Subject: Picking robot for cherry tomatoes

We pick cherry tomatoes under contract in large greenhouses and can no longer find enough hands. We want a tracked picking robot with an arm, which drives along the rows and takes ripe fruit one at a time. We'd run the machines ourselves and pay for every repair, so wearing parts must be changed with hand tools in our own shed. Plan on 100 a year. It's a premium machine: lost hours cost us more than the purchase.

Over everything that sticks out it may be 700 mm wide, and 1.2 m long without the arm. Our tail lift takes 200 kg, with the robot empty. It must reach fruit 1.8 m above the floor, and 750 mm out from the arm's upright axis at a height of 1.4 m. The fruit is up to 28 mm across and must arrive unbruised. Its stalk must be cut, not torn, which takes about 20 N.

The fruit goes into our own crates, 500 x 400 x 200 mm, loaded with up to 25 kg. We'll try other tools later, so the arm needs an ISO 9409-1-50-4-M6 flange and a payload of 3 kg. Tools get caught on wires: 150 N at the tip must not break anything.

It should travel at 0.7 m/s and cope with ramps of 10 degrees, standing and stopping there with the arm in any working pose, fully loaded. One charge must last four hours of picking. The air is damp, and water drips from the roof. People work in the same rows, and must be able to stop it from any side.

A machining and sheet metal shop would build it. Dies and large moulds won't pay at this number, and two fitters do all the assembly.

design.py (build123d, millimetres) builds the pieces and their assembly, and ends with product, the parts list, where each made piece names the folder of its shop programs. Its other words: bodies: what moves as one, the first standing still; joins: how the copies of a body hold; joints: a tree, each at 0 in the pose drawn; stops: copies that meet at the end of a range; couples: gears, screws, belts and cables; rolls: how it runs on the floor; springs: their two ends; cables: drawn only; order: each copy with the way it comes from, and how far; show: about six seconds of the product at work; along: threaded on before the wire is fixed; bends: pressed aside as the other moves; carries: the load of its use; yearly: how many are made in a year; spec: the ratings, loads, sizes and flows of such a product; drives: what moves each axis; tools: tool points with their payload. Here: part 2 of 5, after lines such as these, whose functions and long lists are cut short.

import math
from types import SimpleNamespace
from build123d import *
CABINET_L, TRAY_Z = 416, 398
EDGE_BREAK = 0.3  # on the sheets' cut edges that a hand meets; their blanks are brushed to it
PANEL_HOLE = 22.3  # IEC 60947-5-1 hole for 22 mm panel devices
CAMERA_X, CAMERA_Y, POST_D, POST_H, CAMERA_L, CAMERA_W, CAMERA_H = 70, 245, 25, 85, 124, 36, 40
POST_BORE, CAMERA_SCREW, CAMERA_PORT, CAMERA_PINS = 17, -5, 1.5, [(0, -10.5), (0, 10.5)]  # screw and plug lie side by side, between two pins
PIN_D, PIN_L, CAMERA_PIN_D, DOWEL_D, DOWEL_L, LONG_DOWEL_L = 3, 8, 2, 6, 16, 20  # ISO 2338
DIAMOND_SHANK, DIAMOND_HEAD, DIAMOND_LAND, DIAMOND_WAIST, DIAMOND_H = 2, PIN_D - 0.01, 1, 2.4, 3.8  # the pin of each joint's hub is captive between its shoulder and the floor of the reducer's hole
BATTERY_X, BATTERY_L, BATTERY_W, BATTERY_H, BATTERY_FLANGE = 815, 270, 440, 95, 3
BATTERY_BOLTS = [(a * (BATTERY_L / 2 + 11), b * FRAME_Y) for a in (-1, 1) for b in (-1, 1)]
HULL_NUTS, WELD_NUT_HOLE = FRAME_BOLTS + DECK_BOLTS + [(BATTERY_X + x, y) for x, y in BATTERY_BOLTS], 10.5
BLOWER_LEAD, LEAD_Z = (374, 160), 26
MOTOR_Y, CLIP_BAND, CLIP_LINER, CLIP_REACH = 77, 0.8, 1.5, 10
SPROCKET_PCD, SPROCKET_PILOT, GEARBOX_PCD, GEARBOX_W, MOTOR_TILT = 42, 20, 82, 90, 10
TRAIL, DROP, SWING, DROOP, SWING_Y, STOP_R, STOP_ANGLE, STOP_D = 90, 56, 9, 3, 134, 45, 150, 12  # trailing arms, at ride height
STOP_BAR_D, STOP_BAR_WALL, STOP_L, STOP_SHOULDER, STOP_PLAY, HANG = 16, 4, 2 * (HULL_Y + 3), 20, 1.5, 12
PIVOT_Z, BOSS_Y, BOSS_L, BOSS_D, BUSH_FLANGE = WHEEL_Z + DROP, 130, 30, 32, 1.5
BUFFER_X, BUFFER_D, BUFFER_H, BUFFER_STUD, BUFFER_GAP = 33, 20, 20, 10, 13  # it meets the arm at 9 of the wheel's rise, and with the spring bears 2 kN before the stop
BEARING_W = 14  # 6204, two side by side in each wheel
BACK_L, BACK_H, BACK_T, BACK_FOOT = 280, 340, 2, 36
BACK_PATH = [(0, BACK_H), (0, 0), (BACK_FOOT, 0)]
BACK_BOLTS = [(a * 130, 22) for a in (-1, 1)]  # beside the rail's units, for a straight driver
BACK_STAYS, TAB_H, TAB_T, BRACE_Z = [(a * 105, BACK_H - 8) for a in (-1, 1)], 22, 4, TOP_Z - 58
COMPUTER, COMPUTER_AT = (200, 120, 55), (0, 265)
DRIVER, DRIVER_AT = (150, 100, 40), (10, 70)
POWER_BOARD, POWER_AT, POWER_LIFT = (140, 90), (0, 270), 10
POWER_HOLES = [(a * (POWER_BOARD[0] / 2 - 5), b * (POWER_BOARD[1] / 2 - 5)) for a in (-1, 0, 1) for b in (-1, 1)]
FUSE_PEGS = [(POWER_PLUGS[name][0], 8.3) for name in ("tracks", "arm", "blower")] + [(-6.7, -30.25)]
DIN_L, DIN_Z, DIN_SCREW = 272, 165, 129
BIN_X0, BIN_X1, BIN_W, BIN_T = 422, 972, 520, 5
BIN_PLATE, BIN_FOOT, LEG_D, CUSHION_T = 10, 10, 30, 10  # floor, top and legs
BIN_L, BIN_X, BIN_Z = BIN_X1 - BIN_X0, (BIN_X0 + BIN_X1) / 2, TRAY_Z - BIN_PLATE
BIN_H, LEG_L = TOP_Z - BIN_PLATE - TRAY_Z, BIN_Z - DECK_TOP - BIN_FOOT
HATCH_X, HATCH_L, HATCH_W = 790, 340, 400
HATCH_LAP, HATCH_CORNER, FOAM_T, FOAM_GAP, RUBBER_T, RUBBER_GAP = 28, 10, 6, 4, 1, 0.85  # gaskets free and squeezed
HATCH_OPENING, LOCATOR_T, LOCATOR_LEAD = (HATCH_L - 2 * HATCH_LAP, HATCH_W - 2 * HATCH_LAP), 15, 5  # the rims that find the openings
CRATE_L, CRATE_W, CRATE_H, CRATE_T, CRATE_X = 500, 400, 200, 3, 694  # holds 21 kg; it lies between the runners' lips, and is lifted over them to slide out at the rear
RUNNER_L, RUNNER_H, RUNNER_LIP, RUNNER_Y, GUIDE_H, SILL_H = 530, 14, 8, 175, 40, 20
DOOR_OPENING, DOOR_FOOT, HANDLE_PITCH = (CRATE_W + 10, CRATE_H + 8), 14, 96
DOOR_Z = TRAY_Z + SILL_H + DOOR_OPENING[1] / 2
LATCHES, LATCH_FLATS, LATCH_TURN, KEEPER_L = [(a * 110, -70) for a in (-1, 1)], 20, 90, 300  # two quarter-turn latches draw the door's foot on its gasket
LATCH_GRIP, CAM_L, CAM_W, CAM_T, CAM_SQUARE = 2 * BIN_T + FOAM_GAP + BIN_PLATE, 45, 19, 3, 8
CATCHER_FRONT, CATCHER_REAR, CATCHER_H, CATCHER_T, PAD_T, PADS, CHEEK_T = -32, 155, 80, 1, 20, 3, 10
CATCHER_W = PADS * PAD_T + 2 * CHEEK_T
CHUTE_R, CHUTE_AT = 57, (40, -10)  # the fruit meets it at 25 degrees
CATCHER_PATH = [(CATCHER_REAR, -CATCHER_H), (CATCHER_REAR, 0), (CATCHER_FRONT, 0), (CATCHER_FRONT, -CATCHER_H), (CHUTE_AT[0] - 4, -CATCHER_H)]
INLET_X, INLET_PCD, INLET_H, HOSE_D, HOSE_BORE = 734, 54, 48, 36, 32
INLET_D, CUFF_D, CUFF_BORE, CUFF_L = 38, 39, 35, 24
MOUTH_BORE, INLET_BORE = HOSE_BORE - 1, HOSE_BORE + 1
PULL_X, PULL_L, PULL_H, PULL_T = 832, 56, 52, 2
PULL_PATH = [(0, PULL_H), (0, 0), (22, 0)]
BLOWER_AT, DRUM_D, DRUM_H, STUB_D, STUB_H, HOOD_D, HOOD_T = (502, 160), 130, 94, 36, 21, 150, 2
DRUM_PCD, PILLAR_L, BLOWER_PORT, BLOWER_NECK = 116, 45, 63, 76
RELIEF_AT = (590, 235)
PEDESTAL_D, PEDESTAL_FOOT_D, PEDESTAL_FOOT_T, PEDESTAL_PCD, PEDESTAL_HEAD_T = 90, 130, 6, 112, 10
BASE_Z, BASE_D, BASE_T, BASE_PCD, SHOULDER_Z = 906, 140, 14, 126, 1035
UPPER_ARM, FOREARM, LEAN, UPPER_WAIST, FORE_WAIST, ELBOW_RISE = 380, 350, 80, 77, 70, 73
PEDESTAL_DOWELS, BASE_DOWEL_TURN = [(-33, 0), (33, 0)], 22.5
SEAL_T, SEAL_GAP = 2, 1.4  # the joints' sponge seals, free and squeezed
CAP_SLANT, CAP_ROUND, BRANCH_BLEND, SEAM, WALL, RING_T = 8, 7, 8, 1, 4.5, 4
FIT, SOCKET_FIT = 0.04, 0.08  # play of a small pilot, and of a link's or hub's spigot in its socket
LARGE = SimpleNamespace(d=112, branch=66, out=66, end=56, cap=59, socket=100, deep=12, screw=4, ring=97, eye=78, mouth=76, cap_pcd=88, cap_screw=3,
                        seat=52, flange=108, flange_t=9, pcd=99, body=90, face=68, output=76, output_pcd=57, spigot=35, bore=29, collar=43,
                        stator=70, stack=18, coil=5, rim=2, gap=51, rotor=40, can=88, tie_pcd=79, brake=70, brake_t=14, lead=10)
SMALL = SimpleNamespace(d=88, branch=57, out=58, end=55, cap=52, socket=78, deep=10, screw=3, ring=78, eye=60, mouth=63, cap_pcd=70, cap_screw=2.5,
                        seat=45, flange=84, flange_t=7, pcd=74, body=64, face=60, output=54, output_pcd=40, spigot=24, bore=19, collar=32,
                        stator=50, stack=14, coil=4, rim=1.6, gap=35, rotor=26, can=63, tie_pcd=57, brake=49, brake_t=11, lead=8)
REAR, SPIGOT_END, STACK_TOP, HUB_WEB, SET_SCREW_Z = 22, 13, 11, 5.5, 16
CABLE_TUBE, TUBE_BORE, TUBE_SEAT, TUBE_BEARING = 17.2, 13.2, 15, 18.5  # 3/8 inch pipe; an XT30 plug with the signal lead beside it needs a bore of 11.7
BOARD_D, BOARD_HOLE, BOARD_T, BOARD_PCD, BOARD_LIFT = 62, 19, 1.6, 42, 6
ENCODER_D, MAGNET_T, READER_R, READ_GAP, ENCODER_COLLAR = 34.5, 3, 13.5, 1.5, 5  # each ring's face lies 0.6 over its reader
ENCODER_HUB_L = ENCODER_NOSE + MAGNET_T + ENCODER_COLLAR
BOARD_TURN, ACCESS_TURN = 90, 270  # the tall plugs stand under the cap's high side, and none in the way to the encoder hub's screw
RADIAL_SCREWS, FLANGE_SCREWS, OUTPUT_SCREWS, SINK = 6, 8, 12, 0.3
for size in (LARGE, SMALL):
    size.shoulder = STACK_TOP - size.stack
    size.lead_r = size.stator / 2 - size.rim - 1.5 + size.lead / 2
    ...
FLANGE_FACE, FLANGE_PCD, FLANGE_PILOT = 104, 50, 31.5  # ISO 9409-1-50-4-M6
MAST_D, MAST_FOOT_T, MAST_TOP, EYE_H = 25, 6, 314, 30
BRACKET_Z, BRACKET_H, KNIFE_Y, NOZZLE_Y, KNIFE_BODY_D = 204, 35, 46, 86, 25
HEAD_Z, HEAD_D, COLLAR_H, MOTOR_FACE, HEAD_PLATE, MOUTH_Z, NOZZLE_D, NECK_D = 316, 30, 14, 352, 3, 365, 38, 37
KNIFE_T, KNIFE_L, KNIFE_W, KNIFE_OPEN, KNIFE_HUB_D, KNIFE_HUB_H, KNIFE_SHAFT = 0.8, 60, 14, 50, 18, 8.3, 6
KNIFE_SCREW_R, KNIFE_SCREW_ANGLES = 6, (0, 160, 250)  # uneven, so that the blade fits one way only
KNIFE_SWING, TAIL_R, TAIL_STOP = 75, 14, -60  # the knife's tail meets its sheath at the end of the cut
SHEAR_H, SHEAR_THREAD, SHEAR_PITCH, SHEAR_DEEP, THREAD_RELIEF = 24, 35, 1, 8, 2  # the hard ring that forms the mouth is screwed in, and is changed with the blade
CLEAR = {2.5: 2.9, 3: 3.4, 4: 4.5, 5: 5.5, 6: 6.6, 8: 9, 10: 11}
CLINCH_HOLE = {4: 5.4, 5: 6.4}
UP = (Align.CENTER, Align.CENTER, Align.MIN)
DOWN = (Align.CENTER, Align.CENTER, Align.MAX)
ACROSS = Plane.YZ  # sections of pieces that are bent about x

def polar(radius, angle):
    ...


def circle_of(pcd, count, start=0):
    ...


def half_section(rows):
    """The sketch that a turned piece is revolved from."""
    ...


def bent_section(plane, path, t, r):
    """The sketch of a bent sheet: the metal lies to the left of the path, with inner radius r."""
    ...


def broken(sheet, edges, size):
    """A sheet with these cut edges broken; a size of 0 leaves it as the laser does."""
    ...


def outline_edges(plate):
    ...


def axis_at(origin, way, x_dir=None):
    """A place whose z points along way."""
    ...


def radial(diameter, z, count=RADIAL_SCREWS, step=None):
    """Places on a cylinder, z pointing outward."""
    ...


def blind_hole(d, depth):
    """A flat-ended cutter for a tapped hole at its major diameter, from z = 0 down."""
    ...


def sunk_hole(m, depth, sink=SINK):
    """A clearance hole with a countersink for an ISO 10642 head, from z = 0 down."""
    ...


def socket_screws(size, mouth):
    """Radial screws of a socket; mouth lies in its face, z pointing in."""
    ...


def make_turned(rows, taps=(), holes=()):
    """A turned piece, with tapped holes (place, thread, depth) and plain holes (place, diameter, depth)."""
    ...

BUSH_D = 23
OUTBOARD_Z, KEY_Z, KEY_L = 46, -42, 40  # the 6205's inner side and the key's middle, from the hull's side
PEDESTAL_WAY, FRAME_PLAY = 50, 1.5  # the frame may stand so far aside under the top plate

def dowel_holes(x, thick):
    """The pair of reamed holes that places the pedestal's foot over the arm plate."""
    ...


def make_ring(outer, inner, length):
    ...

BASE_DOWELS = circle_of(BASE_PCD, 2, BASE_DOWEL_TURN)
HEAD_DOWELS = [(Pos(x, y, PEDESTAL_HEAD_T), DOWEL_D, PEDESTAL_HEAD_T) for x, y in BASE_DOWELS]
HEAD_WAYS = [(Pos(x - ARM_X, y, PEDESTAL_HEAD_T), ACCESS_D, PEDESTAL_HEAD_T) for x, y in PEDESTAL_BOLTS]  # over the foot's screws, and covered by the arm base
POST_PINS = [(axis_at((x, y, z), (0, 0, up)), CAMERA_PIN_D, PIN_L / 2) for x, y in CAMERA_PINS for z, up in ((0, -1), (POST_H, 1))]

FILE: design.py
def make_flange(outer, inner, thick, pcd, hole, count=4, start=45, holes=()):
    with BuildPart() as flange:
        with BuildSketch():
            Circle(outer / 2)
            Circle(inner / 2, mode=Mode.SUBTRACT)
            with Locations(circle_of(pcd, count, start)):
                Circle(hole / 2, mode=Mode.SUBTRACT)
        extrude(amount=thick)
        for at, d, depth in holes:
            add(at * blind_hole(d, depth), mode=Mode.SUBTRACT)
    return flange.part


def make_pedestal_foot():
    return make_flange(PEDESTAL_FOOT_D, PEDESTAL_WAY, PEDESTAL_FOOT_T, PEDESTAL_PCD, CLEAR[8], start=0, holes=dowel_holes(0, PEDESTAL_FOOT_T))


def make_pedestal_head():
    return make_flange(BASE_D, PEDESTAL_WAY + 10, PEDESTAL_HEAD_T, BASE_PCD, 8, holes=HEAD_DOWELS + HEAD_WAYS)


def make_camera_post():
    with BuildPart() as post:
        add(make_ring(POST_D, POST_BORE, POST_H))
        add([at * blind_hole(d, depth) for at, d, depth in POST_PINS], mode=Mode.SUBTRACT)
    return post.part


def box_screws(box):
    return [(a * (box[0] / 2 + 8), b * (box[1] / 2 - 12)) for a in (-1, 1) for b in (-1, 1)]


BACK_NUTS = [(at[0] + x, at[1] + z) for box, at in ((COMPUTER, COMPUTER_AT), (DRIVER, DRIVER_AT)) for x, z in box_screws(box)]


def make_electrics_plate():
    with BuildPart() as plate:
        extrude(bent_section(ACROSS.offset(-BACK_L / 2), BACK_PATH, BACK_T, BACK_T), BACK_L, dir=(1, 0, 0))
        with BuildSketch(Plane.XZ):
            with Locations(BACK_NUTS + [(a * DIN_SCREW, DIN_Z) for a in (-1, 1)]):
                Circle(CLINCH_HOLE[4] / 2)
            with Locations(BACK_STAYS):
                Circle(CLINCH_HOLE[5] / 2)
            with Locations(POWER_AT), Locations(POWER_HOLES):
                Circle(2.1)
        extrude(amount=-BACK_T, mode=Mode.SUBTRACT)
        with Locations([(x, y, BACK_T) for x, y in BACK_BOLTS]):
            Hole(CLEAR[5] / 2, BACK_T)
    return plate.part


def make_power_board():
    with BuildPart() as board:
        with BuildSketch():
            Rectangle(*POWER_BOARD)
            with Locations(POWER_HOLES):
                Circle(1.6, mode=Mode.SUBTRACT)
            with Locations(FUSE_PEGS):
                Circle(1.2, mode=Mode.SUBTRACT)
        extrude(amount=BOARD_T)
    return board.part


# ======== Bin
def make_pane(length, width, thick=BIN_T):
    with BuildPart() as pane:
        Box(length, width, thick, align=UP)
    return pane.part


def make_rod(d, length):
    with BuildPart() as rod:
        Cylinder(d / 2, length, align=UP)
    return rod.part


DRUM_SCREWS = circle_of(DRUM_PCD, 3)
INSERT_HOLES = [(Pos(BLOWER_AT[0] + x, BLOWER_AT[1] + y, BIN_PLATE), 5, 7) for x, y in DRUM_SCREWS]  # blind, so that no air passes


def make_bin_top():
    with BuildPart() as top:
        with BuildSketch():
            with Locations((BIN_X, 0)):
                Rectangle(BIN_L, BIN_W)
            with Locations((HATCH_X, 0)):
                RectangleRounded(*HATCH_OPENING, HATCH_CORNER, mode=Mode.SUBTRACT)
            with Locations(BLOWER_AT):
                Circle(BLOWER_PORT / 2, mode=Mode.SUBTRACT)
            with Locations(RELIEF_AT):
                Circle(PANEL_HOLE / 2, mode=Mode.SUBTRACT)
        extrude(amount=BIN_PLATE)
        add([at * blind_hole(d, depth) for at, d, depth in INSERT_HOLES], mode=Mode.SUBTRACT)
    return top.part


PULL_SCREWS = [(x, 14) for x in (-PULL_L + 10, -10)]


def make_hatch():
    with BuildPart() as hatch:
        with BuildSketch():
            with Locations((HATCH_X, 0)):
                RectangleRounded(HATCH_L, HATCH_W, 6)
            with Locations((INLET_X, 0)):
                Circle(INLET_D / 2 + 0.2, mode=Mode.SUBTRACT)
                with Locations(circle_of(INLET_PCD, 4, 45)):
                    Circle(CLEAR[4] / 2, mode=Mode.SUBTRACT)
            with Locations((PULL_X, 0)), Locations(PULL_SCREWS):
                Circle(CLEAR[4] / 2, mode=Mode.SUBTRACT)
        extrude(amount=BIN_T)
    return hatch.part


def make_frame_strip(opening, offset, width, thick):
    """A closed strip that follows an opening, with its outer edge offset outward from it."""
    with BuildPart() as strip:
        with BuildSketch():
            for step, mode in ((offset, Mode.ADD), (offset - width, Mode.SUBTRACT)):
                RectangleRounded(opening[0] + 2 * step, opening[1] + 2 * step, max(HATCH_CORNER + step, 3), mode=mode)
        extrude(amount=thick)
    return strip.part


def make_bin_gasket(opening):
    return make_frame_strip(opening, 10, 8, FOAM_T)


LOCATOR_PLAY = 1


def locator_blank(opening):
    return make_frame_strip(opening, -LOCATOR_PLAY, 15, LOCATOR_T)


def make_locator(opening):  # leads the hatch or the door into its opening
    with BuildPart() as rim:
        add(locator_blank(opening))
        chamfer(rim.faces().sort_by(Axis.Z)[0].outer_wire().edges(), LOCATOR_LEAD)
    return rim.part


def make_bin_rear():
    with BuildPart() as pane:
        with BuildSketch():
            Rectangle(BIN_W - 2 * BIN_T, BIN_H)
            with Locations((0, DOOR_Z - TRAY_Z - BIN_H / 2)):
                RectangleRounded(*DOOR_OPENING, HATCH_CORNER, mode=Mode.SUBTRACT)
        extrude(amount=BIN_T)
    return pane.part


def make_crate_runner():
    with BuildPart() as runner:
        with BuildSketch() as side:
            Rectangle(RUNNER_L, RUNNER_H + RUNNER_LIP, align=(Align.CENTER, Align.MIN))
            chamfer(side.vertices().group_by(Axis.Y)[-1], RUNNER_LIP / 2)
            with Locations((0, RUNNER_H)):
                RectangleRounded(CRATE_L + 3, 2 * RUNNER_LIP, 1, align=(Align.CENTER, Align.MIN), mode=Mode.SUBTRACT)
        extrude(amount=BIN_PLATE)
    return runner.part


HANDLE_SCREWS = [(a * HANDLE_PITCH / 2, 40) for a in (-1, 1)]


def make_door():
    with BuildSketch() as latch_hole:
        Circle(PANEL_HOLE / 2)
        Rectangle(LATCH_FLATS + 0.2, 2 * PANEL_HOLE, mode=Mode.INTERSECT)
    with BuildPart() as door:
        with BuildSketch():
            with Locations((0, (HATCH_LAP - DOOR_FOOT) / 2)):
                RectangleRounded(DOOR_OPENING[0] + 2 * HATCH_LAP, DOOR_OPENING[1] + HATCH_LAP + DOOR_FOOT, 6)
            with Locations(HANDLE_SCREWS):
                Circle(CLEAR[4] / 2, mode=Mode.SUBTRACT)
            with Locations(LATCHES):
                add(latch_hole.sketch, mode=Mode.SUBTRACT)
        extrude(amount=BIN_T)
    return door.part


def make_catcher_pad():  # one of the chute's layers
    (lip, top), front, floor = CHUTE_AT, CATCHER_FRONT + CATCHER_T, CATCHER_T - CATCHER_H
    with BuildPart() as pad:
        with BuildSketch() as side:
            Polygon((front, floor), (lip, floor), (lip, top), (front, top), align=None)
            chamfer(side.vertices().sort_by_distance((front, floor))[0], 2 * CATCHER_T)
            with Locations(CHUTE_AT):
                Circle(CHUTE_R, mode=Mode.SUBTRACT)
        extrude(amount=PAD_T)
    return pad.part


def make_catcher_buffer():  # one of the layers that stop the fruit
    return make_pane(PADS * PAD_T, CATCHER_H - 4 * CATCHER_T, PAD_T)


def make_catcher_cheek():
    with BuildPart() as cheek:
        with BuildSketch(), Locations(((CATCHER_FRONT + CATCHER_REAR) / 2, -CATCHER_H / 2)):
            RectangleRounded(CATCHER_REAR - CATCHER_FRONT - 2 * CATCHER_T, CATCHER_H - 2 * CATCHER_T, 2 * CATCHER_T)
        extrude(amount=CHEEK_T)
    return cheek.part


def make_catcher():
    with BuildPart() as catcher:
        extrude(bent_section(Plane.XZ.offset(CATCHER_W / 2), CATCHER_PATH, CATCHER_T, CATCHER_T), CATCHER_W, dir=(0, 1, 0))
        Hole(INLET_D / 2 + 0.5, CATCHER_T)
        with Locations(circle_of(INLET_PCD, 4, 45)):
            Hole(CLEAR[4] / 2, CATCHER_T)
            with Locations((0, 0, CATCHER_T - CATCHER_H)):  # the driver's way
                Hole(4.5, CATCHER_T)
        with Locations((PULL_X - INLET_X, 0)), Locations(PULL_SCREWS):
            Hole(CLEAR[4] / 2, CATCHER_T)
    return catcher.part


def make_hatch_pull():
    with BuildPart() as pull:
        extrude(bent_section(ACROSS.offset(-PULL_L), PULL_PATH, PULL_T, PULL_T), PULL_L, dir=(1, 0, 0))
        with BuildSketch(Plane.XZ):
            Polygon((-PULL_L, 12), (-8, PULL_H), (-PULL_L, PULL_H), align=None)
        extrude(amount=-PULL_T, mode=Mode.SUBTRACT)
        with Locations([(x, y, PULL_T) for x, y in PULL_SCREWS]):
            Hole(CLEAR[4] / 2, PULL_T)
    return pull.part


def hose_tail(start, way):
    """The outside of a tail for the hose's cuff, from its shoulder to its tip."""
    return [(CUFF_BORE, start), (CUFF_BORE, start + 17 * way), (CUFF_BORE + 1, start + 17 * way), (CUFF_BORE - 0.6, start + CUFF_L * way)]


INLET_T = 5
INLET = [(INLET_BORE, -12, 1), (INLET_D, -12, 0.5), (INLET_D, 0), (68, 0), (68, INLET_T, 0.5), (INLET_D, INLET_T), (INLET_D, INLET_H - CUFF_L), *hose_tail(INLET_H - CUFF_L, 1),
         (INLET_BORE + 0.6, INLET_H), (INLET_BORE, INLET_H - 3)]  # the tip lies behind the hose's wall, so no edge faces the fruit
INLET_TAPS = [(Pos(x, y, INLET_T), 4, INLET_T) for x, y in circle_of(INLET_PCD, 4, 45)]


def make_inlet():
    return make_turned(INLET, INLET_TAPS)


def make_inlet_gasket():
    return make_flange(68, INLET_D + 0.4, RUBBER_T, INLET_PCD, CLEAR[4])


def make_blower_gasket():
    return make_ring(100, BLOWER_NECK + 2, FOAM_T)


DRUM_WALL, LID_T, CLAMP_T = 2, 2, 2
DRUM_HOLES = [(axis_at((-DRUM_D / 2, 0, LEAD_Z), (-1, 0, 0)), 12, 2 * DRUM_WALL)]  # the lead's way
DRUM_STUB = [(STUB_D - 5, -LID_T - 2, 0.5), (STUB_D + 8, -LID_T - 2, 0.3), (STUB_D + 8, -LID_T), (STUB_D, -LID_T), (STUB_D, STUB_H, 1), (STUB_D - 5, STUB_H, 0.5)]


def make_blower_clamp():  # presses the blower on its gasket
    return make_flange(DRUM_D - 2 * DRUM_WALL - 0.8, BLOWER_NECK + 1, CLAMP_T, DRUM_PCD, CLEAR[4], 3, 0)


def make_blower_drum():
    with BuildPart() as drum:
        add(make_ring(DRUM_D, DRUM_D - 2 * DRUM_WALL, DRUM_H - LID_T))
        add([at * blind_hole(d, depth) for at, d, depth in DRUM_HOLES], mode=Mode.SUBTRACT)
    return drum.part


def make_drum_lid():
    return make_flange(DRUM_D, STUB_D + 0.4, LID_T, DRUM_PCD, CLEAR[4], 3, 0)


def make_drum_stub():
    return make_turned(DRUM_STUB)


def make_drum_hood():  # keeps drips out of the stub, and lets them fall beside the drum
    with BuildPart() as hood:
        with BuildSketch():
            Circle(HOOD_D / 2)
            with Locations(DRUM_SCREWS):
                Circle(CLEAR[4] / 2, mode=Mode.SUBTRACT)
        extrude(amount=HOOD_T)
    return broken(hood.part, outline_edges(hood.part), EDGE_BREAK)


# ======== Arm
def cap_plane(size):
    """The slanted end of a housing, z pointing out."""
    slant = math.radians(CAP_SLANT)
    return Plane(origin=(0, 0, -size.cap), x_dir=(math.cos(slant), 0, -math.sin(slant)), z_dir=(-math.sin(slant), 0, -math.cos(slant)))


def branch_mouth(size):
    return axis_at((size.branch, 0, 0), (-1, 0, 0), (0, 1, 0))


def socket_room(size):
    """The machined socket for a hub or spigot, with its lead-in; z points in."""
    return Solid.revolve(half_section([(0, -1), (size.socket + 3, -1), (size.socket, 0.5), (size.socket, size.deep), (0, size.deep)]), 360, Axis.Z)


def slanted_barrel(size, inset, top):
    """The barrel up to z = top, with its slanted, rounded end."""
    with BuildPart() as barrel:
        with Locations((0, 0, top)):
            Cylinder(size.d / 2 - inset, top + size.cap + 20, align=DOWN)
        split(bisect_by=cap_plane(size).offset(-inset - (inset > 0)), keep=Keep.BOTTOM)
        fillet(barrel.faces().sort_by(Axis.Z)[0].edges(), CAP_ROUND - inset)
        if inset:
            fillet(barrel.faces().sort_by(Axis.Z)[-1].edges(), 3)
    return barrel.part


def housing_outside(size):
    with BuildPart() as outside:
        add(slanted_barrel(size, 0, size.end))
        with BuildSketch(Plane.YZ):
            Circle(size.d / 2 - 0.2)
        extrude(amount=size.branch)
        fillet(outside.edges(Select.NEW), BRANCH_BLEND)
    return outside.part


def housing_room(size):
    """The cored hollow, without its three mouths."""
    seat_start = size.seat - 16
    with BuildPart() as room:
        with BuildSketch(Plane.YZ):
            Circle(size.socket / 2 - 4)
        extrude(amount=size.branch + 1)
        with Locations((0, 0, seat_start)):
            Cylinder(size.d / 2 - 1, size.d, align=UP, mode=Mode.SUBTRACT)
        add(slanted_barrel(size, WALL, seat_start))
    return room.part


def housing_taps(size):
    return [(Pos(x, y, size.seat), size.screw, 2 * size.screw + 2) for x, y in circle_of(size.pcd, FLANGE_SCREWS, 22.5)]


def cap_taps(size):
    return [(cap_plane(size).location * Pos(x, y), size.cap_screw, WALL + 1) for x, y in circle_of(size.cap_pcd, 3)]


def access_tap(size):  # the driver's way to the encoder hub's set screw, with the axis at its zero; a flush white screw shuts it
    return (Rot(0, 0, ACCESS_TURN) * axis_at((size.d / 2, 0, size.tube_end + ENCODER_COLLAR / 2), (1, 0, 0)), 5, WALL + 1)


def make_housing(size):
    with BuildPart() as housing:
        add(housing_outside(size))
        add(housing_room(size), mode=Mode.SUBTRACT)
        revolve(half_section([(0, 0), (size.body, 0), (size.body, size.seat, 0.5), (size.flange + 0.2, size.seat), (size.flange + 0.2, size.end + 1), (0, size.end + 1)]), Axis.Z, mode=Mode.SUBTRACT)
        add(branch_mouth(size) * socket_room(size), mode=Mode.SUBTRACT)
        with Locations(cap_plane(size).location):
            Hole(size.mouth / 2, WALL + 2)
        add([at * blind_hole(m, depth) for at, m, depth in (*housing_taps(size), *cap_taps(size), access_tap(size))], mode=Mode.SUBTRACT)
        add([at * sunk_hole(size.screw, (size.d - size.socket) / 2 + 1) for at in socket_screws(size, branch_mouth(size))], mode=Mode.SUBTRACT)
    return housing.part


def link_length(size):
    return UPPER_ARM - 2 * LARGE.branch if size is LARGE else FOREARM - ELBOW_RISE - SMALL.branch


def link_curve(size, inset, start):
    """Points (radius, z) of the waisted line of a link, from start to as far before its end."""
    length, waist = link_length(size), UPPER_WAIST if size is LARGE else FORE_WAIST
    spots = [start + (length - 2 * start) * k / 12 for k in range(13)]
    return [((size.d + waist) / 4 + (size.d - waist) / 4 * math.cos(2 * math.pi * z / length) - inset, z) for z in spots]


def link_outside(size):
    length, spigot, tip, curve = link_length(size), (size.socket - SOCKET_FIT) / 2, size.deep - 0.5, link_curve(size, 0, SEAM)
    end = [(size.d / 2 - SEAM, length), (spigot, length), (spigot, length + tip - 0.5), (spigot - 0.5, length + tip), (0, length + tip)]
    with BuildPart() as outside:
        with BuildSketch(Plane.XZ):
            with BuildLine():
                Spline(curve, tangents=[(0, 1), (0, 1)])
                Polyline(curve[-1], *end, *[(r, length - z) for r, z in end[::-1]], curve[0])
            make_face()
        revolve(axis=Axis.Z)
    return outside.part


def link_room(size, past):
    length, mouth, curve = link_length(size), size.socket / 2 - 2 * size.screw, link_curve(size, WALL, 16)
    with BuildPart() as room:
        with BuildSketch(Plane.XZ):
            with BuildLine():
                Spline(curve)
                Polyline(curve[-1], (mouth, length - 2), (mouth, length + past), (0, length + past), (0, -past), (mouth, -past), (mouth, 2), curve[0])
            make_face()
        revolve(axis=Axis.Z)
    return room.part


def link_taps(size):
    return [(at, size.screw, 2 * size.screw + 0.5) for z in (-size.deep / 2, link_length(size) + size.deep / 2) for at in radial(size.socket, z)]


def make_link(size):
    with BuildPart() as link:
        add(link_outside(size))
        add(link_room(size, size.deep), mode=Mode.SUBTRACT)
        add([at * blind_hole(m, depth) for at, m, depth in link_taps(size)], mode=Mode.SUBTRACT)
    return link.part


ELBOW_MOUTHS = [(LARGE, branch_mouth(LARGE)), (SMALL, axis_at((0, 0, ELBOW_RISE), (0, 0, -1), (0, 1, 0)))]
# Sections of the bend: x and z of the middle, tilt, diameter
ELBOW_ROWS = [(54, 0, 0, 112), (39, 1, 15, 111), (25, 7, 30, 108), (13, 17, 45, 103), (5, 30, 60, 96), (1, 46, 75, 90), (0, 63, 90, 88)]


def elbow_body(inset, past):
    """The bend with a straight collar at each end; inset gives the hollow."""
    planes = [Plane(origin=(x, 0, z), x_dir=(0, 1, 0), z_dir=(-polar(1, tilt)[0], 0, polar(1, tilt)[1])) for x, z, tilt, d in ELBOW_ROWS]
    insets = [inset and inset + more for more in (5.5, 1.5, 0, 0, 0, 1.5, 4.5)]  # the wall thickens toward both sockets
    rims = [Wire.make_circle(row[3] / 2 - wall, plane) for row, wall, plane in zip(ELBOW_ROWS, insets, planes)]
    with BuildPart() as body:
        add(Solid.make_loft(rims))
        extrude(Face(rims[0]), LARGE.deep + past, dir=(1, 0, 0))
        extrude(Face(rims[-1]), SMALL.deep + past, dir=(0, 0, 1))
    return body.part


def make_elbow():
    with BuildPart() as elbow:
        add(elbow_body(0, 0))
        add(elbow_body(WALL, 1), mode=Mode.SUBTRACT)
        for size, mouth in ELBOW_MOUTHS:
            add(mouth * socket_room(size), mode=Mode.SUBTRACT)
            add([at * sunk_hole(size.screw, (size.d - size.socket) / 2 + 1) for at in socket_screws(size, mouth)], mode=Mode.SUBTRACT)
    return elbow.part


BASE_H = SHOULDER_Z - LARGE.out - BASE_Z
BASE = [(60, 0, 0.5), (BASE_D, 0, 0.5), (BASE_D, BASE_T, 1), (BASE_D - 6, BASE_T), (LARGE.d, BASE_T + 16),
        (LARGE.d, BASE_H, 0.3), (LARGE.socket, BASE_H, 0.5), (LARGE.socket, BASE_H - LARGE.deep), (92, BASE_H - LARGE.deep), (92, 8, 3), (60, 8)]
BASE_MOUTH = axis_at((0, 0, BASE_H), (0, 0, -1), (1, 0, 0))
BASE_HOLES = [(Pos(x, y, BASE_T), CLEAR[8], BASE_T) for x, y in circle_of(BASE_PCD, 4, 45)]
BASE_PIN_DEEP = DOWEL_L - PEDESTAL_HEAD_T + 2
BASE_PINS = [(axis_at((*BASE_DOWELS[0], 0), (0, 0, -1)), DOWEL_D, BASE_PIN_DEEP)]
BASE_SLOT_L, BASE_SLOT_W = DOWEL_D + 2, DOWEL_D + 0.03  # one dowel places the base; the other only clocks it, in a slot that points at the first
SCALLOP_W, SCALLOP_R = 14, BASE_PCD / 2 + 0.2  # room in the flare for each screw's head

TOOL_FLANGE = [(SMALL.socket, SMALL.out, 0.5), (SMALL.d, SMALL.out, 0.3), (SMALL.d, FLANGE_FACE, 1.5), (FLANGE_PILOT, FLANGE_FACE, 0.5), (FLANGE_PILOT, FLANGE_FACE - 6),
               (16, FLANGE_FACE - 6), (16, FLANGE_FACE - 10), (74, FLANGE_FACE - 10, 2), (74, SMALL.out + SMALL.deep), (SMALL.socket, SMALL.out + SMALL.deep)]
TOOL_FLANGE_TAPS = [(Pos(x, y, FLANGE_FACE), 6, 10) for x, y in circle_of(FLANGE_PCD, 4, 45)]
TOOL_DOWEL = [(Pos(FLANGE_PCD / 2, 0, FLANGE_FACE), DOWEL_D, 10)]


def make_socket_piece(rows, size, mouth, taps=(), holes=()):
    with BuildPart() as piece:
        add(make_turned(rows, taps, holes))
        add([at * sunk_hole(size.screw, (size.d - size.socket) / 2 + 1) for at in socket_screws(size, mouth)], mode=Mode.SUBTRACT)
    return piece.part


def make_arm_base():
    with BuildPart() as base:
        add(make_socket_piece(BASE, LARGE, BASE_MOUTH, holes=BASE_HOLES + BASE_PINS))
        with BuildSketch(Plane.XY.offset(BASE_T)), PolarLocations(SCALLOP_R + SCALLOP_W / 2, 4, 45):
            SlotCenterToCenter(SCALLOP_W, SCALLOP_W)
        extrude(amount=BASE_H, mode=Mode.SUBTRACT)
        with BuildSketch(), Locations(BASE_DOWELS[1]):
            SlotOverall(BASE_SLOT_L, BASE_SLOT_W, rotation=BASE_DOWEL_TURN)
        extrude(amount=BASE_PIN_DEEP, mode=Mode.SUBTRACT)
    return base.part


def make_tool_flange():
    return make_socket_piece(TOOL_FLANGE, SMALL, Pos(0, 0, SMALL.out), TOOL_FLANGE_TAPS, TOOL_DOWEL)


def hub_rows(size):
    back, pocket = size.out + size.deep, size.output_pcd + 2 * size.screw + 4
    return [(TUBE_SEAT, size.face, 0.3), (size.output + FIT, size.face), (size.output + FIT, size.out, 0.3), (size.socket - SOCKET_FIT, size.out, 0.3), (size.socket - SOCKET_FIT, back, 0.5),
            (pocket, back, 0.3), (pocket, size.face + hub_web(size)), (TUBE_SEAT, size.face + hub_web(size), 0.3)]


def hub_web(size):
    return HUB_WEB if size is LARGE else HUB_WEB - 1


def hub_taps(size):
    return [(at, size.screw, 2 * size.screw + 1) for at in radial(size.socket, size.out + size.deep / 2)]


def hub_holes(size):
    return [(Pos(x, y, size.face + hub_web(size)), CLEAR[size.screw], hub_web(size)) for x, y in circle_of(size.output_pcd, OUTPUT_SCREWS, 15)]


def hub_pin(size, top):
    """The hole for the diamond pin that clocks a hub on its reducer, so that the axis keeps its zero when it is refitted."""
    return (Pos(size.output_pcd / 2, 0, size.face + top), DIAMOND_SHANK if top else PIN_D, top or PIN_L / 2)


def make_hub(size):
    return make_turned(hub_rows(size), hub_taps(size), hub_holes(size) + [hub_pin(size, hub_web(size))])


BRAKE_SEAT, BRAKE_FLATS, MAGNET_SEAT, ROTOR_BORE = 24, 22, 21, 18.02
BEARING_ROOM = 1  # the reducer's bearings place the rotor along its axis, so the shaft's shoulder stands clear of the 6805
BEARINGS = {6702: (15, 17.6, 21, 4), 6805: (25, 28.8, 37, 7), 6204: (20, 28.6, 47, BEARING_W), 6205: (25, 33.6, 52, 15)}  # bore, race, outside, width


def cable_tube_rows(size):
    """One end is glued in the hub, up to its shoulder; the other runs in a bearing in the rotor shaft."""
    journal, low, high = TUBE_SEAT - 0.03, size.rotor_end + TUBE_BEARING + BEARINGS[6702][3] + 0.2, size.face + hub_web(size)
    return [(TUBE_BORE, size.tube_end), (journal, size.tube_end, 0.3), (journal, low), (CABLE_TUBE, low, 0.2), (CABLE_TUBE, size.face, 0.2), (journal, size.face), (journal, high, 0.3), (TUBE_BORE, high)]


def cable_tube_holes(size):  # the seat of the encoder hub's set screw
    return [(axis_at((TUBE_SEAT / 2, 0, size.tube_end + ENCODER_COLLAR / 2), (1, 0, 0)), 2, 1.5)]


def make_cable_tube(size):
    return make_turned(cable_tube_rows(size), holes=cable_tube_holes(size))


ENCODER_HUB_D, ENCODER_NOSE_D = 27, 16.8
ENCODER_HUB = [(TUBE_SEAT, 0, 0.5), (ENCODER_HUB_D, 0, 0.5), (ENCODER_HUB_D, ENCODER_COLLAR), (MAGNET_SEAT - 0.03, ENCODER_COLLAR), (MAGNET_SEAT - 0.03, ENCODER_COLLAR + MAGNET_T, 0.3),
               (ENCODER_NOSE_D, ENCODER_COLLAR + MAGNET_T), (ENCODER_NOSE_D, ENCODER_HUB_L + TUBE_BEARING), (TUBE_SEAT, ENCODER_HUB_L + TUBE_BEARING, 0.3)]
ENCODER_HUB_TAPS = [(axis_at((ENCODER_HUB_D / 2, 0, ENCODER_COLLAR / 2), (1, 0, 0), (0, 0, 1)), 3, 6.5)]


def make_encoder_hub():  # its nose butts on the bearing, which sets the ring's gap; it comes off for the board, and goes back as it was
    return make_turned(ENCODER_HUB, ENCODER_HUB_TAPS)


def rotor_shaft_rows(size):
    end, seat, shoulder = size.rotor_end, size.rotor - 0.03, size.bearing + BEARING_ROOM
    step = [(28, size.shoulder - 2.5), (28, shoulder)] if size is LARGE else []
    ledge, nest = end + TUBE_BEARING, BEARINGS[6702][2] + 0.02  # the cable tube's bearing lies beyond the brake's flats
    hollow = [(32, SPIGOT_END), (32, size.shoulder + 2), (nest, size.shoulder - 2)] if size is LARGE else [(nest + 0.6, SPIGOT_END), (nest + 0.6, ledge + 7), (nest, ledge + 6)]
    return [(ROTOR_BORE, end, 0.3), (MAGNET_SEAT - 0.03, end, 0.3), (MAGNET_SEAT - 0.03, end + MAGNET_T), (BRAKE_SEAT - FIT, end + MAGNET_T, 0.3), (BRAKE_SEAT - FIT, size.bearing - 7.5),
            (25, size.bearing - 7), (25, shoulder), *step[::-1], (seat, step[0][1] if step else shoulder, 0.2), (seat, SPIGOT_END), (size.collar, SPIGOT_END),
            (size.collar, REAR - 3, 0.3), (size.spigot + FIT, REAR - 3, 0.3), (size.spigot + FIT, SPIGOT_END), *hollow, (nest, ledge), (ROTOR_BORE, ledge)]


def rotor_shaft_taps(size):
    return [(at, 3, 4.5) for at in radial(size.collar, SET_SCREW_Z, 2, 90)]


def make_rotor_shaft(size):
    with BuildPart() as shaft:
        add(make_turned(rotor_shaft_rows(size), rotor_shaft_taps(size)))
        with Locations([(0, s * (BRAKE_FLATS / 2 + 5), size.can_end - 1) for s in (-1, 1)]):  # flats that drive the brake disc
            Box(30, 10, size.brake_t + 5, align=DOWN, mode=Mode.SUBTRACT)
    return shaft.part


def can_rows(size):
    bore, coils = size.stator + 0.05, size.stator - 2 * size.rim + 1
    return [(33, size.can_end, 0.3), (size.can, size.can_end, 0.5), (size.can, REAR, 0.5), (bore, REAR, 0.5), (bore, size.shoulder), (coils, size.shoulder), (coils, size.bearing),
            (37.03, size.bearing, 0.3), (37.03, size.bearing - 7), (33, size.bearing - 7)]


def can_holes(size):
    return [(Pos(x, y, REAR), CLEAR[size.screw], REAR - size.can_end) for x, y in circle_of(size.tie_pcd, 4, 45)]


def lead_way(size):
    """The hole through the can's floor, beside the coils, for the wires of phases and thermistor."""
    return (Rot(0, 0, BOARD_TURN) * axis_at((size.lead_r, 0, size.can_end), (0, 0, -1)), size.lead, size.shoulder - size.can_end)


def make_motor_can(size):
    return make_turned(can_rows(size), holes=[*can_holes(size), lead_way(size)])


def make_lead_sleeve(size):
    foot = size.can_end - size.bearing
    return make_turned([(size.lead - 0.8, 0), (size.lead + 0.2, 0), (size.lead + 0.2, foot), (size.lead - 0.8, foot)])


def band_rows(size):
    """A band is captive between its housing and the next link, and the joint's seal runs on its face."""
    top = size.out - SEAL_GAP
    if size is LARGE:
        return [(size.flange - 0.1, size.end, 0.3), (size.d, size.end), (size.d, top, 0.3), (size.flange - 0.1, top)]
    return [(size.flange - 3, size.seat + size.flange_t + 0.2), (size.flange + 0.3, size.seat + size.flange_t + 0.2, 0.3), (size.flange + 0.3, size.end), (size.d, size.end), (size.d, top, 0.3), (size.flange - 3, top)]


def make_dust_band(size):
    return make_turned(band_rows(size))


def make_joint_seal(size):  # a self-adhesive sponge ring on the next link, whose PTFE face runs on the dust band
    return make_ring(size.d, band_rows(size)[-1][0], SEAL_T)


CAP_T, RING_SKIRT = 1.6, 1


def make_cap(size):
    r, rim = size.eye / 2 - 0.2, size.ring / 2 - RING_SKIRT - 0.2
    with BuildPart() as cap:
        with BuildSketch(Plane.XZ):
            with BuildLine():
                Polyline((0, RING_T + 0.5), (r - 3, RING_T - 1.5), (r - 1.5, 0), (rim, 0), (rim, CAP_T), (r, CAP_T), (r, RING_T))
                TangentArc((0, RING_T + 2.5), (r, RING_T), tangent=(1, 0))
                Line((0, RING_T + 2.5), (0, RING_T + 0.5))
            make_face()
        revolve(axis=Axis.Z)
        with PolarLocations(size.cap_pcd / 2, 3):
            Hole(CLEAR[size.cap_screw] / 2)
    return cap.part


def cap_ring_rows(size):
    skirt, recess = size.ring - 2 * RING_SKIRT, CAP_T + 0.05  # the printed rim runs a little thick
    return [(skirt, 0), (size.ring, 0), (size.ring, RING_T, 0.6), (size.eye, RING_T), (size.eye, recess), (skirt, recess)]


def make_cap_ring(size):
    with BuildPart() as ring:
        revolve(half_section(cap_ring_rows(size)), Axis.Z)
        add([Pos(x, y, RING_T) * sunk_hole(size.cap_screw, RING_T, 0) for x, y in circle_of(size.cap_pcd, 3)], mode=Mode.SUBTRACT)
    return ring.part


def make_cap_gasket(size):
    return make_flange(size.ring, size.mouth, RUBBER_T, size.cap_pcd, CLEAR[size.cap_screw], 3, 0)


BOARD_SCREWS = circle_of(BOARD_PCD, 3, 60)


def make_drive_board():
    return make_flange(BOARD_D, BOARD_HOLE, BOARD_T, BOARD_PCD, 2.7, 3, 60)


# ======== Tool
MAST_Z = FLANGE_FACE - 2
MAST_FOOT = [(16, -5), (FLANGE_PILOT - FIT, -5, 0.5), (FLANGE_PILOT - FIT, 0), (63, 0, 0.3), (63, MAST_FOOT_T, 0.5), (31, MAST_FOOT_T), (31, 14, 1), (MAST_D + 0.1, 14, 0.5), (MAST_D + 0.1, -2), (16, -2)]
MAST_FOOT_HOLES = [(Pos(x, y, MAST_FOOT_T), CLEAR[6], MAST_FOOT_T) for x, y in circle_of(FLANGE_PCD, 4, 45)] + [(Pos(FLANGE_PCD / 2, 0, MAST_FOOT_T), 6.1, MAST_FOOT_T)]
MAST_PIN = axis_at((0, 15.5, 10.5), (0, 1, 0))  # clocks the mast in its foot
FOOT_PINS, MAST_PINS = [(MAST_PIN, PIN_D, 4)], [(Pos(0, -3, FLANGE_FACE - MAST_Z) * MAST_PIN, PIN_D, 3)]
BRACKET_SCREWS, BRACKET_WIRE = [BRACKET_Z + 6, BRACKET_Z + BRACKET_H - 6], BRACKET_Z + BRACKET_H / 2
MAST_HOLES = [(axis_at((0, -MAST_D / 2, z - MAST_Z), (0, -1, 0)), CLEAR[4], MAST_D) for z in BRACKET_SCREWS] + [(axis_at((0, MAST_D / 2, BRACKET_WIRE - MAST_Z), (0, 1, 0)), 8, 7.5)]


def make_mast_foot():
    return make_turned(MAST_FOOT, holes=MAST_FOOT_HOLES + FOOT_PINS)


def make_mast():
    with BuildPart() as mast:
        add(make_ring(MAST_D, MAST_D - 4, MAST_TOP - MAST_Z))
        add([at * blind_hole(d, depth) for at, d, depth in MAST_HOLES + MAST_PINS], mode=Mode.SUBTRACT)
    return mast.part


MAST_CORE = [(14, 0, 1), (MAST_D - 4.3, 0, 0.5), (MAST_D - 4.3, BRACKET_H, 0.5), (14, BRACKET_H, 1)]
CORE_HOLES = [(Pos(0, 0, MAST_Z - BRACKET_Z) * at, d, depth) for at, d, depth in MAST_HOLES]


def make_mast_core():  # keeps the bracket's screws from crushing the mast
    return make_turned(MAST_CORE, holes=CORE_HOLES)


BRACKET_WEB, BODY_BORE, LEAD_WAY = 18, KNIFE_BODY_D + 0.2, 8
BRACKET_TAPS = [(axis_at((0, MAST_D / 2, z), (0, -1, 0)), 4, 14) for z in BRACKET_SCREWS]
BODY_SCREW_Z, HEAD_PIN_Z = BRACKET_Z + 25, HEAD_Z + 18  # a set screw and a pin place the knife body in bracket and head
BRACKET_SET_TAPS = [(axis_at((0, KNIFE_Y + 16, BODY_SCREW_Z), (0, 1, 0), (0, 0, 1)), 3, 4)]
BRACKET_HOLES = [(axis_at((0, MAST_D / 2 - 1, BRACKET_WIRE), (0, -1, 0)), LEAD_WAY, KNIFE_Y - MAST_D + 4)]  # the lead's way


def make_tool_bracket():
    with BuildPart() as bracket:
        with BuildSketch(Plane.XY.offset(BRACKET_Z)) as outline:
            with Locations((0, KNIFE_Y)):
                Circle(16)
            with Locations((0, KNIFE_Y / 2 + 5)):
                Rectangle(BRACKET_WEB, KNIFE_Y - 10)
            fillet(outline.vertices().filter_by(lambda v: 20 < v.Y < KNIFE_Y - 5), 8)
            Circle(MAST_D / 2, mode=Mode.SUBTRACT)
            with Locations((0, KNIFE_Y)):
                Circle(BODY_BORE / 2, mode=Mode.SUBTRACT)
        extrude(amount=BRACKET_H)
        add([at * blind_hole(d, depth) for at, d, depth in BRACKET_TAPS + BRACKET_SET_TAPS + BRACKET_HOLES], mode=Mode.SUBTRACT)
    return bracket.part


KNIFE_BODY_L, KNIFE_BODY_WALL = MOTOR_FACE - BRACKET_Z, 1.2
KNIFE_BODY_HOLES = [(axis_at((0, -KNIFE_BODY_D / 2, BRACKET_WIRE - BRACKET_Z), (0, -1, 0)), LEAD_WAY + 4, 5)]  # the lead's way
KNIFE_BODY_PINS = [(axis_at((0, KNIFE_BODY_D / 2, z - BRACKET_Z), (0, 1, 0)), PIN_D, 2) for z in (BODY_SCREW_Z, HEAD_PIN_Z)]


def make_knife_body():  # the motor comes out through its lower end
    with BuildPart() as body:
        add(make_ring(KNIFE_BODY_D, KNIFE_BODY_D - 2 * KNIFE_BODY_WALL, KNIFE_BODY_L))
        add([at * blind_hole(d, depth) for at, d, depth in KNIFE_BODY_HOLES + KNIFE_BODY_PINS], mode=Mode.SUBTRACT)
    return body.part


MOTOR_SCREWS = circle_of(17, 4, 45)
KNIFE_Z = MOUTH_Z + 0.1  # set by the hub's screw, so that the blade shears against the shear ring's square edge


def knife_sheath():
    """Covers the edge of the open knife, which lies along x. Its back wall and its root are the knife's stops."""
    root, tip, lip, foot, slot = polar(TAIL_R, TAIL_STOP), KNIFE_L + 3, KNIFE_W / 2 + 2.5, MOTOR_FACE - 12, 0.6
    with BuildPart() as sheath:
        with BuildSketch(Plane.XY.offset(foot)) as plan:
            Polygon((0, 0), root, (tip, root[1]), (tip, lip), (root[0], lip), align=None)
            fillet(plan.vertices().group_by(Axis.X)[-1], 4)
        extrude(amount=KNIFE_Z + KNIFE_T + slot + 2 - foot)
        split(bisect_by=Plane(origin=(HEAD_D / 2, 0, foot), z_dir=(-polar(1, 65)[0], 0, polar(1, 65)[1])))
        with Locations((0, 0, MOTOR_FACE + HEAD_PLATE)):
            Cylinder(KNIFE_HUB_D / 2 + 2.2, 20, align=UP, mode=Mode.SUBTRACT)
        with Locations((0, -KNIFE_W / 2, KNIFE_Z - slot)):
            Box(tip, 2 * KNIFE_W, KNIFE_T + 2 * slot, align=(Align.MIN,) * 3, mode=Mode.SUBTRACT)
    return sheath.part


def make_knife_head():
    sheath = Pos(0, KNIFE_Y) * Rot(0, 0, 90 - KNIFE_OPEN) * knife_sheath()
    with BuildPart() as head:
        with BuildSketch(Plane.XY.offset(HEAD_Z)):
            with Locations((0, KNIFE_Y)):
                Circle(HEAD_D / 2)
            with Locations((0, (KNIFE_Y + NOZZLE_Y) / 2 - 6)):
                Rectangle(20, NOZZLE_Y - KNIFE_Y - 12)
            with Locations((0, NOZZLE_Y)):
                Circle(NOZZLE_D / 2 + 0.1, mode=Mode.SUBTRACT)
        extrude(amount=MOTOR_FACE + HEAD_PLATE - HEAD_Z)
        with BuildSketch(Plane.XY.offset(HEAD_Z - COLLAR_H)):  # the collar round the nozzle's neck
            with Locations((0, NOZZLE_Y)):
                Circle(NECK_D / 2 + 2.5)
            with Locations((0, KNIFE_Y + 20)):
                Rectangle(20, 13)
            with Locations((0, NOZZLE_Y)):
                Circle(NECK_D / 2 + 0.1, mode=Mode.SUBTRACT)
        extrude(amount=COLLAR_H)
        add(sheath)
        with Locations((0, KNIFE_Y, HEAD_Z)):  # the body runs up to the motor's plate
            Cylinder(KNIFE_BODY_D / 2 + 0.2, MOTOR_FACE - HEAD_Z, align=UP, mode=Mode.SUBTRACT)
            Hole(6.15)
            with Locations(MOTOR_SCREWS):
                Hole(CLEAR[2.5] / 2)
        with Locations(axis_at((0, KNIFE_Y, HEAD_PIN_Z), (0, -1, 0))):
            Cylinder(PIN_D / 2 + 0.05, NOZZLE_Y - KNIFE_Y, align=DOWN, mode=Mode.SUBTRACT)
    return head.part


NECK_END, NOZZLE_END = HEAD_Z - COLLAR_H, MOUTH_Z - SHEAR_H
SPANNER_HOLES = [(at, 3, 2) for at in radial(NOZZLE_D, SHEAR_H / 2, 2)]
KNIFE_HUB = [(KNIFE_SHAFT, 0), (KNIFE_HUB_D, 0, 0.3), (KNIFE_HUB_D, KNIFE_HUB_H, 0.3), (KNIFE_SHAFT, KNIFE_HUB_H)]
KNIFE_SCREWS = [polar(KNIFE_SCREW_R, angle) for angle in KNIFE_SCREW_ANGLES]
KNIFE_HUB_TAPS = [(Pos(x, y, KNIFE_HUB_H), 3, KNIFE_HUB_H) for x, y in KNIFE_SCREWS]
KNIFE_SET_TAP = (axis_at((0, KNIFE_HUB_D / 2, KNIFE_HUB_H / 2), (0, 1, 0)), 4, KNIFE_HUB_D / 2 - 2)
KNIFE_EDGE, KNIFE_BEVEL = 18, 20


def nozzle_rows(thread=SHEAR_THREAD):
    floor, relief = NOZZLE_END - SHEAR_DEEP, SHEAR_THREAD + 0.2
    return [(HOSE_BORE, NECK_END - CUFF_L), *hose_tail(NECK_END, -1)[::-1], (NECK_D, NECK_END), (NECK_D, HEAD_Z), (NOZZLE_D, HEAD_Z), (NOZZLE_D, NOZZLE_END, 0.2),
            (thread, NOZZLE_END, 0.2 + (SHEAR_THREAD - thread) / 2), (thread, floor + THREAD_RELIEF), (relief, floor + THREAD_RELIEF), (relief, floor), (HOSE_BORE, floor)]


def make_nozzle():
    return make_turned(nozzle_rows())


def shear_ring_rows(stock=0):
    """stock is left on the cutting face, which is ground after hardening."""
    tail, relief, top = 0.2 - SHEAR_DEEP, SHEAR_THREAD - 1.4 * SHEAR_PITCH, SHEAR_H + stock
    return [(HOSE_BORE, tail), (SHEAR_THREAD, tail, 0.6), (SHEAR_THREAD, -THREAD_RELIEF), (relief, -THREAD_RELIEF), (relief, 0), (NOZZLE_D, 0, 0.2), (NOZZLE_D, top, 1),
            (MOUTH_BORE, top), (MOUTH_BORE, 0)]


def make_shear_ring():
    return make_turned(shear_ring_rows(), holes=SPANNER_HOLES)


def make_knife_hub():
    return make_turned(KNIFE_HUB, KNIFE_HUB_TAPS + [KNIFE_SET_TAP])


def knife_outline():
    with BuildSketch() as outline:
        Circle(KNIFE_HUB_D / 2 + 1)
        Polygon((0, -KNIFE_W / 2), (KNIFE_L - 10, -KNIFE_W / 2), (KNIFE_L, KNIFE_W / 2), (KNIFE_EDGE, KNIFE_W / 2), (KNIFE_EDGE, 3), (0, 3), align=None)
        Polygon((0, 0), polar(TAIL_R, TAIL_STOP - KNIFE_SWING - 25), polar(TAIL_R, TAIL_STOP - KNIFE_SWING), align=None)
        with Locations(KNIFE_SCREWS):
            Circle(CLEAR[3] / 2, mode=Mode.SUBTRACT)
    return outline.sketch


def make_knife():
    run = KNIFE_T / math.tan(math.radians(KNIFE_BEVEL))
    with BuildPart() as knife:
        extrude(knife_outline(), KNIFE_T)
        with BuildSketch(Plane.YZ.offset(KNIFE_EDGE - 1)):
            Polygon((KNIFE_W / 2, 0), (KNIFE_W / 2, KNIFE_T), (KNIFE_W / 2 - run, KNIFE_T), align=None)
        extrude(amount=KNIFE_L, mode=Mode.SUBTRACT)
    return knife.part


# ======== Bought parts
def make_screw(standard, m, length):
    key = {2.5: 2, 3: 2.5, 4: 3, 5: 4, 6: 5, 8: 6, 10: 8}[m] if standard == "ISO4762" else {2.5: 1.5, 3: 2, 4: 2.5, 5: 3, 6: 4, 8: 5}.get(m)
    head, high = {"ISO4762": ({2.5: 4.5, 3: 5.5, 4: 7, 5: 8.5, 6: 10, 8: 13, 10: 16}.get(m), m), "ISO7380": ({2.5: 4.7, 8: 14}.get(m, 1.9 * m), 0.55 * m)}.get(standard, (0, 0))
    top = {"ISO4762": [(m, 0), (head, 0), (head, high, m / 10), (0, high)], "ISO7380": [(m, 0), (head, 0), (head, 0.15 * high), (0.85 * head, 0.55 * high), (0.5 * head, high), (0, high)],
           "ISO10642": [(m, -0.62 * m), (2.24 * m, 0), (0, 0)]}.get(standard, [(m, 0), (0, 0)])
    with BuildPart() as screw:
        revolve(half_section([(0, -length), (m, -length, m / 10), *top]), Axis.Z)
        extrude(Pos(0, 0, high) * hexagon(m / 2 if standard == "ISO4026" else key), -0.5 * m, mode=Mode.SUBTRACT)
    return screw.part


def hexagon(across):
    return Face(Wire.make_polygon(circle_of(across / math.cos(math.pi / 6), 6)))


def make_stop_screw():  # ISO 7379
    with BuildPart() as screw:
        revolve(half_section([(0, -16), (10, -16, 1), (10, -3), (7.9, -3), (7.9, 0), (STOP_D, 0), (STOP_D, STOP_SHOULDER), (18, STOP_SHOULDER), (18, STOP_SHOULDER + 8, 1), (0, STOP_SHOULDER + 8)]), Axis.Z)
        extrude(Pos(0, 0, STOP_SHOULDER + 8) * hexagon(6), -4.9, mode=Mode.SUBTRACT)
    return screw.part


def make_bump_buffer():
    return make_turned([(0, -BUFFER_STUD), (6, -BUFFER_STUD, 0.6), (6, 0), (BUFFER_D, 0), (BUFFER_D, BUFFER_H, 2), (0, BUFFER_H)])


LATCH_L, SPINDLE_D, LATCH_LUG = 18, 14, 20
LATCH_TAPS = [(axis_at((0, 0, 0.2 - LATCH_GRIP - CAM_T), (0, 0, -1)), 6, 18)]


def make_latch_housing():
    with BuildPart() as housing:
        Cylinder(11, LATCH_L, align=DOWN)
        Box(LATCH_FLATS, 30, LATCH_L, align=DOWN, mode=Mode.INTERSECT)
        revolve(half_section([(0, 0), (28, 0), (28, 4, 1), (0, 4)]), Axis.Z)
        Hole(SPINDLE_D / 2 + 0.05)
        revolve(half_section([(12, -LATCH_L), (18, -LATCH_L), (18, 2 - LATCH_L), (12, 2 - LATCH_L)]), Axis.Z, LATCH_LUG + LATCH_TURN, mode=Mode.SUBTRACT)  # the lug's way
    return housing.part


def make_latch_spindle():
    collar = -LATCH_L - 0.05
    with BuildPart() as spindle:
        revolve(half_section([(0, -LATCH_GRIP), (17.6, -LATCH_GRIP), (17.6, collar), (SPINDLE_D, collar), (SPINDLE_D, 4.05), (24, 4.05), (24, 8, 1), (0, 8)]), Axis.Z)
        revolve(half_section([(12, collar), (17.6, collar), (17.6, collar + 1.8), (12, collar + 1.8)]), Axis.Z, LATCH_LUG)
        with BuildSketch(Plane.XY.offset(8)):  # the wing
            SlotOverall(40, 7, rotation=90)
        extrude(amount=16)
        with Locations((0, 0, -LATCH_GRIP)):
            Box(CAM_SQUARE, CAM_SQUARE, CAM_T - 0.2, align=DOWN)
        add([at * blind_hole(m, depth) for at, m, depth in LATCH_TAPS], mode=Mode.SUBTRACT)
    return spindle.part


def make_latch_cam():
    with BuildPart() as cam:
        with BuildSketch():
            Circle(CAM_W / 2)
            Rectangle(CAM_W, CAM_L, align=(Align.CENTER, Align.MAX))
            Rectangle(CAM_SQUARE + 0.1, CAM_SQUARE + 0.1, mode=Mode.SUBTRACT)
        extrude(amount=-CAM_T)
        with BuildSketch(Plane.XZ.offset(CAM_L)):  # the ramp that draws the door in
            Polygon((0, 0), (CAM_W / 2, 0.6 - CAM_T), (CAM_W / 2, 0), align=None)
        extrude(amount=-CAM_L / 2, mode=Mode.SUBTRACT)
    return cam.part


def make_nut(m, across, high):
    with BuildPart() as nut:
        extrude(hexagon(across), high)
        Hole(m / 2)
    return nut.part


def make_lock_nut(m):
    across, body, high = {4: (7, 3.2, 5), 5: (8, 4.7, 6.2)}[m]
    with BuildPart() as nut:
        extrude(hexagon(across), body)
        Cylinder(0.45 * across, high, align=UP)
        Hole(m / 2)
    return nut.part


def make_weld_nut():
    with BuildPart() as nut:
        extrude(hexagon(14), 6.5)
        Cylinder(WELD_NUT_HOLE / 2 - 0.1, 0.9, align=DOWN)
        Hole(4)
    return nut.part


def make_clinch_nut(m):
    body, high, shank = {4: (7.9, 2, 0.9), 5: (8.7, 2, 0.9)}[m]
    return make_turned([(m, -shank), (CLINCH_HOLE[m], -shank), (CLINCH_HOLE[m], 0), (body, 0), (body, high), (m, high)])


def clip_height(bore):
    return bore / 2 + CLIP_LINER + CLIP_BAND


def make_cable_clip(bore):
    with BuildPart() as clip:
        Box(bore / 2 + CLIP_REACH + 6, 12, 2 * CLIP_BAND, align=(Align.MIN, Align.CENTER, Align.MIN))
        with Locations(axis_at((0, 0, clip_height(bore)), (0, 1, 0))):
            Cylinder(clip_height(bore) - 0.1, 14.4)
            Hole(bore / 2)
        with Locations((bore / 2 + CLIP_REACH, 0)):
            Hole(2.65)
    return clip.part


def make_hose_clamp():
    with BuildPart() as clamp:
        add(make_ring(CUFF_D + 0.8, CUFF_D - 0.6, 7))
        with Locations((0, CUFF_D / 2 + 1.5)):  # the ear
            Box(7, 3, 7, align=UP)
            Box(5.6, 1.6, 7, align=UP, mode=Mode.SUBTRACT)
    return clamp.part


def make_tube_plug():
    bore = KNIFE_BODY_D - 2 * KNIFE_BODY_WALL
    ribs = [row for z in (3, 7) for row in ((bore - 2, z), (bore + 0.4, z), (bore - 2, z + 2.5))]
    return make_turned([(0, -3), (KNIFE_BODY_D, -3, 1), (KNIFE_BODY_D, 0), (bore - 2, 0), *ribs, (bore - 5, 9.5), (bore - 5, 0), (0, 0)])


STANDOFFS = {2.5: (4, BOARD_LIFT, 4, 4.5), 4: (7, PILLAR_L, 6, 8)}  # across flats, length, stud, depth of thread


def make_standoff(m):
    across, length, stud, depth = STANDOFFS[m]
    with BuildPart() as standoff:
        extrude(hexagon(across), length)
        Cylinder(m / 2, stud, align=DOWN)
        add(Pos(0, 0, length) * blind_hole(m, depth), mode=Mode.SUBTRACT)
    return standoff.part


def make_bearing_ring(number, outer):
    bore, race, outside, width = BEARINGS[number]
    return make_turned([(race + 0.4, 0), (outside, 0, 0.3), (outside, width, 0.3), (race + 0.4, width)] if outer else [(bore, 0), (race, 0), (race, width), (bore, width)])


def make_circlip(outer, inner, thick):
    with BuildPart() as clip:
        add(make_ring(outer, inner, thick))
        with Locations((outer / 2, 0, 0)):
            Box(outer / 2, outer / 8, 2 * thick, mode=Mode.SUBTRACT)
    return clip.part


def make_bush():
    return make_turned([(20, -BUSH_FLANGE), (30, -BUSH_FLANGE), (30, 0), (BUSH_D + 0.04, 0), (BUSH_D + 0.04, 10, 0.4), (20, 10)])


def make_key():
    with BuildPart() as key:
        with BuildSketch():
            SlotOverall(KEY_L, 8)
        extrude(amount=7)
    return key.part


def make_hub_cap():
    return make_turned([(44.6, 0), (46.8, 0), (47.7, 2.6), (47.7, 3), (46.8, 3.4), (46.8, 15, 3), (26, 19), (0, 19), (0, 18), (26, 18), (44.6, 14, 2.5)])


def make_grommet(hole, bore, panel):
    return make_turned([(bore, -2), (1.15 * hole, -2, 1), (1.15 * hole, 0), (hole, 0), (hole, panel), (1.15 * hole, panel), (1.15 * hole, panel + 2, 1), (bore, panel + 2)])


GEARBOX_TAPS = [(Pos(x, y, 0), 8, 14) for x, y in circle_of(GEARBOX_PCD, 4, 45)]
TRACK_MOTOR_L = 235


def make_track_motor():
    with BuildPart() as motor:
        Box(GEARBOX_W, GEARBOX_W, GEARBOX_W, align=DOWN)
        chamfer(motor.edges().filter_by(Axis.Z), 6)
        with Locations(axis_at((0, 0, -GEARBOX_W / 2), (1, 0, 0))):
            Cylinder(36, 95, align=UP)  # planetary stages
            with Locations((0, 0, 95)):
                Cylinder(39, TRACK_MOTOR_L - 95, align=UP)  # motor, brake and encoder
        Hole(20.3, GEARBOX_W - 10)
        with Locations((0, 0, -GEARBOX_W / 2)):
            Cylinder(26.3, 20.4, mode=Mode.SUBTRACT)
        add([at * blind_hole(m, depth) for at, m, depth in GEARBOX_TAPS], mode=Mode.SUBTRACT)
    return motor.part


def make_track_motor_output():
    with BuildPart() as sleeve:
        with BuildSketch():
            Circle(20)
            Circle(12.5, mode=Mode.SUBTRACT)
            with Locations((12, 0)):
                Rectangle(7.6, 8.04, mode=Mode.SUBTRACT)
        extrude(amount=10.3 - GEARBOX_W)
        add(Pos(0, 0, -GEARBOX_W / 2 - 10) * make_ring(52, 40, 20))  # the bevel wheel between its bearings
    return sleeve.part


def make_battery():
    with BuildPart() as battery:
        Box(BATTERY_L, BATTERY_W, BATTERY_H, align=UP)
        fillet(battery.edges().filter_by(Axis.Z), 8)
        Box(BATTERY_L + 40, BATTERY_W - 60, BATTERY_FLANGE, align=UP)
        with Locations(BATTERY_BOLTS):
            Hole(CLEAR[8] / 2)
    return battery.part
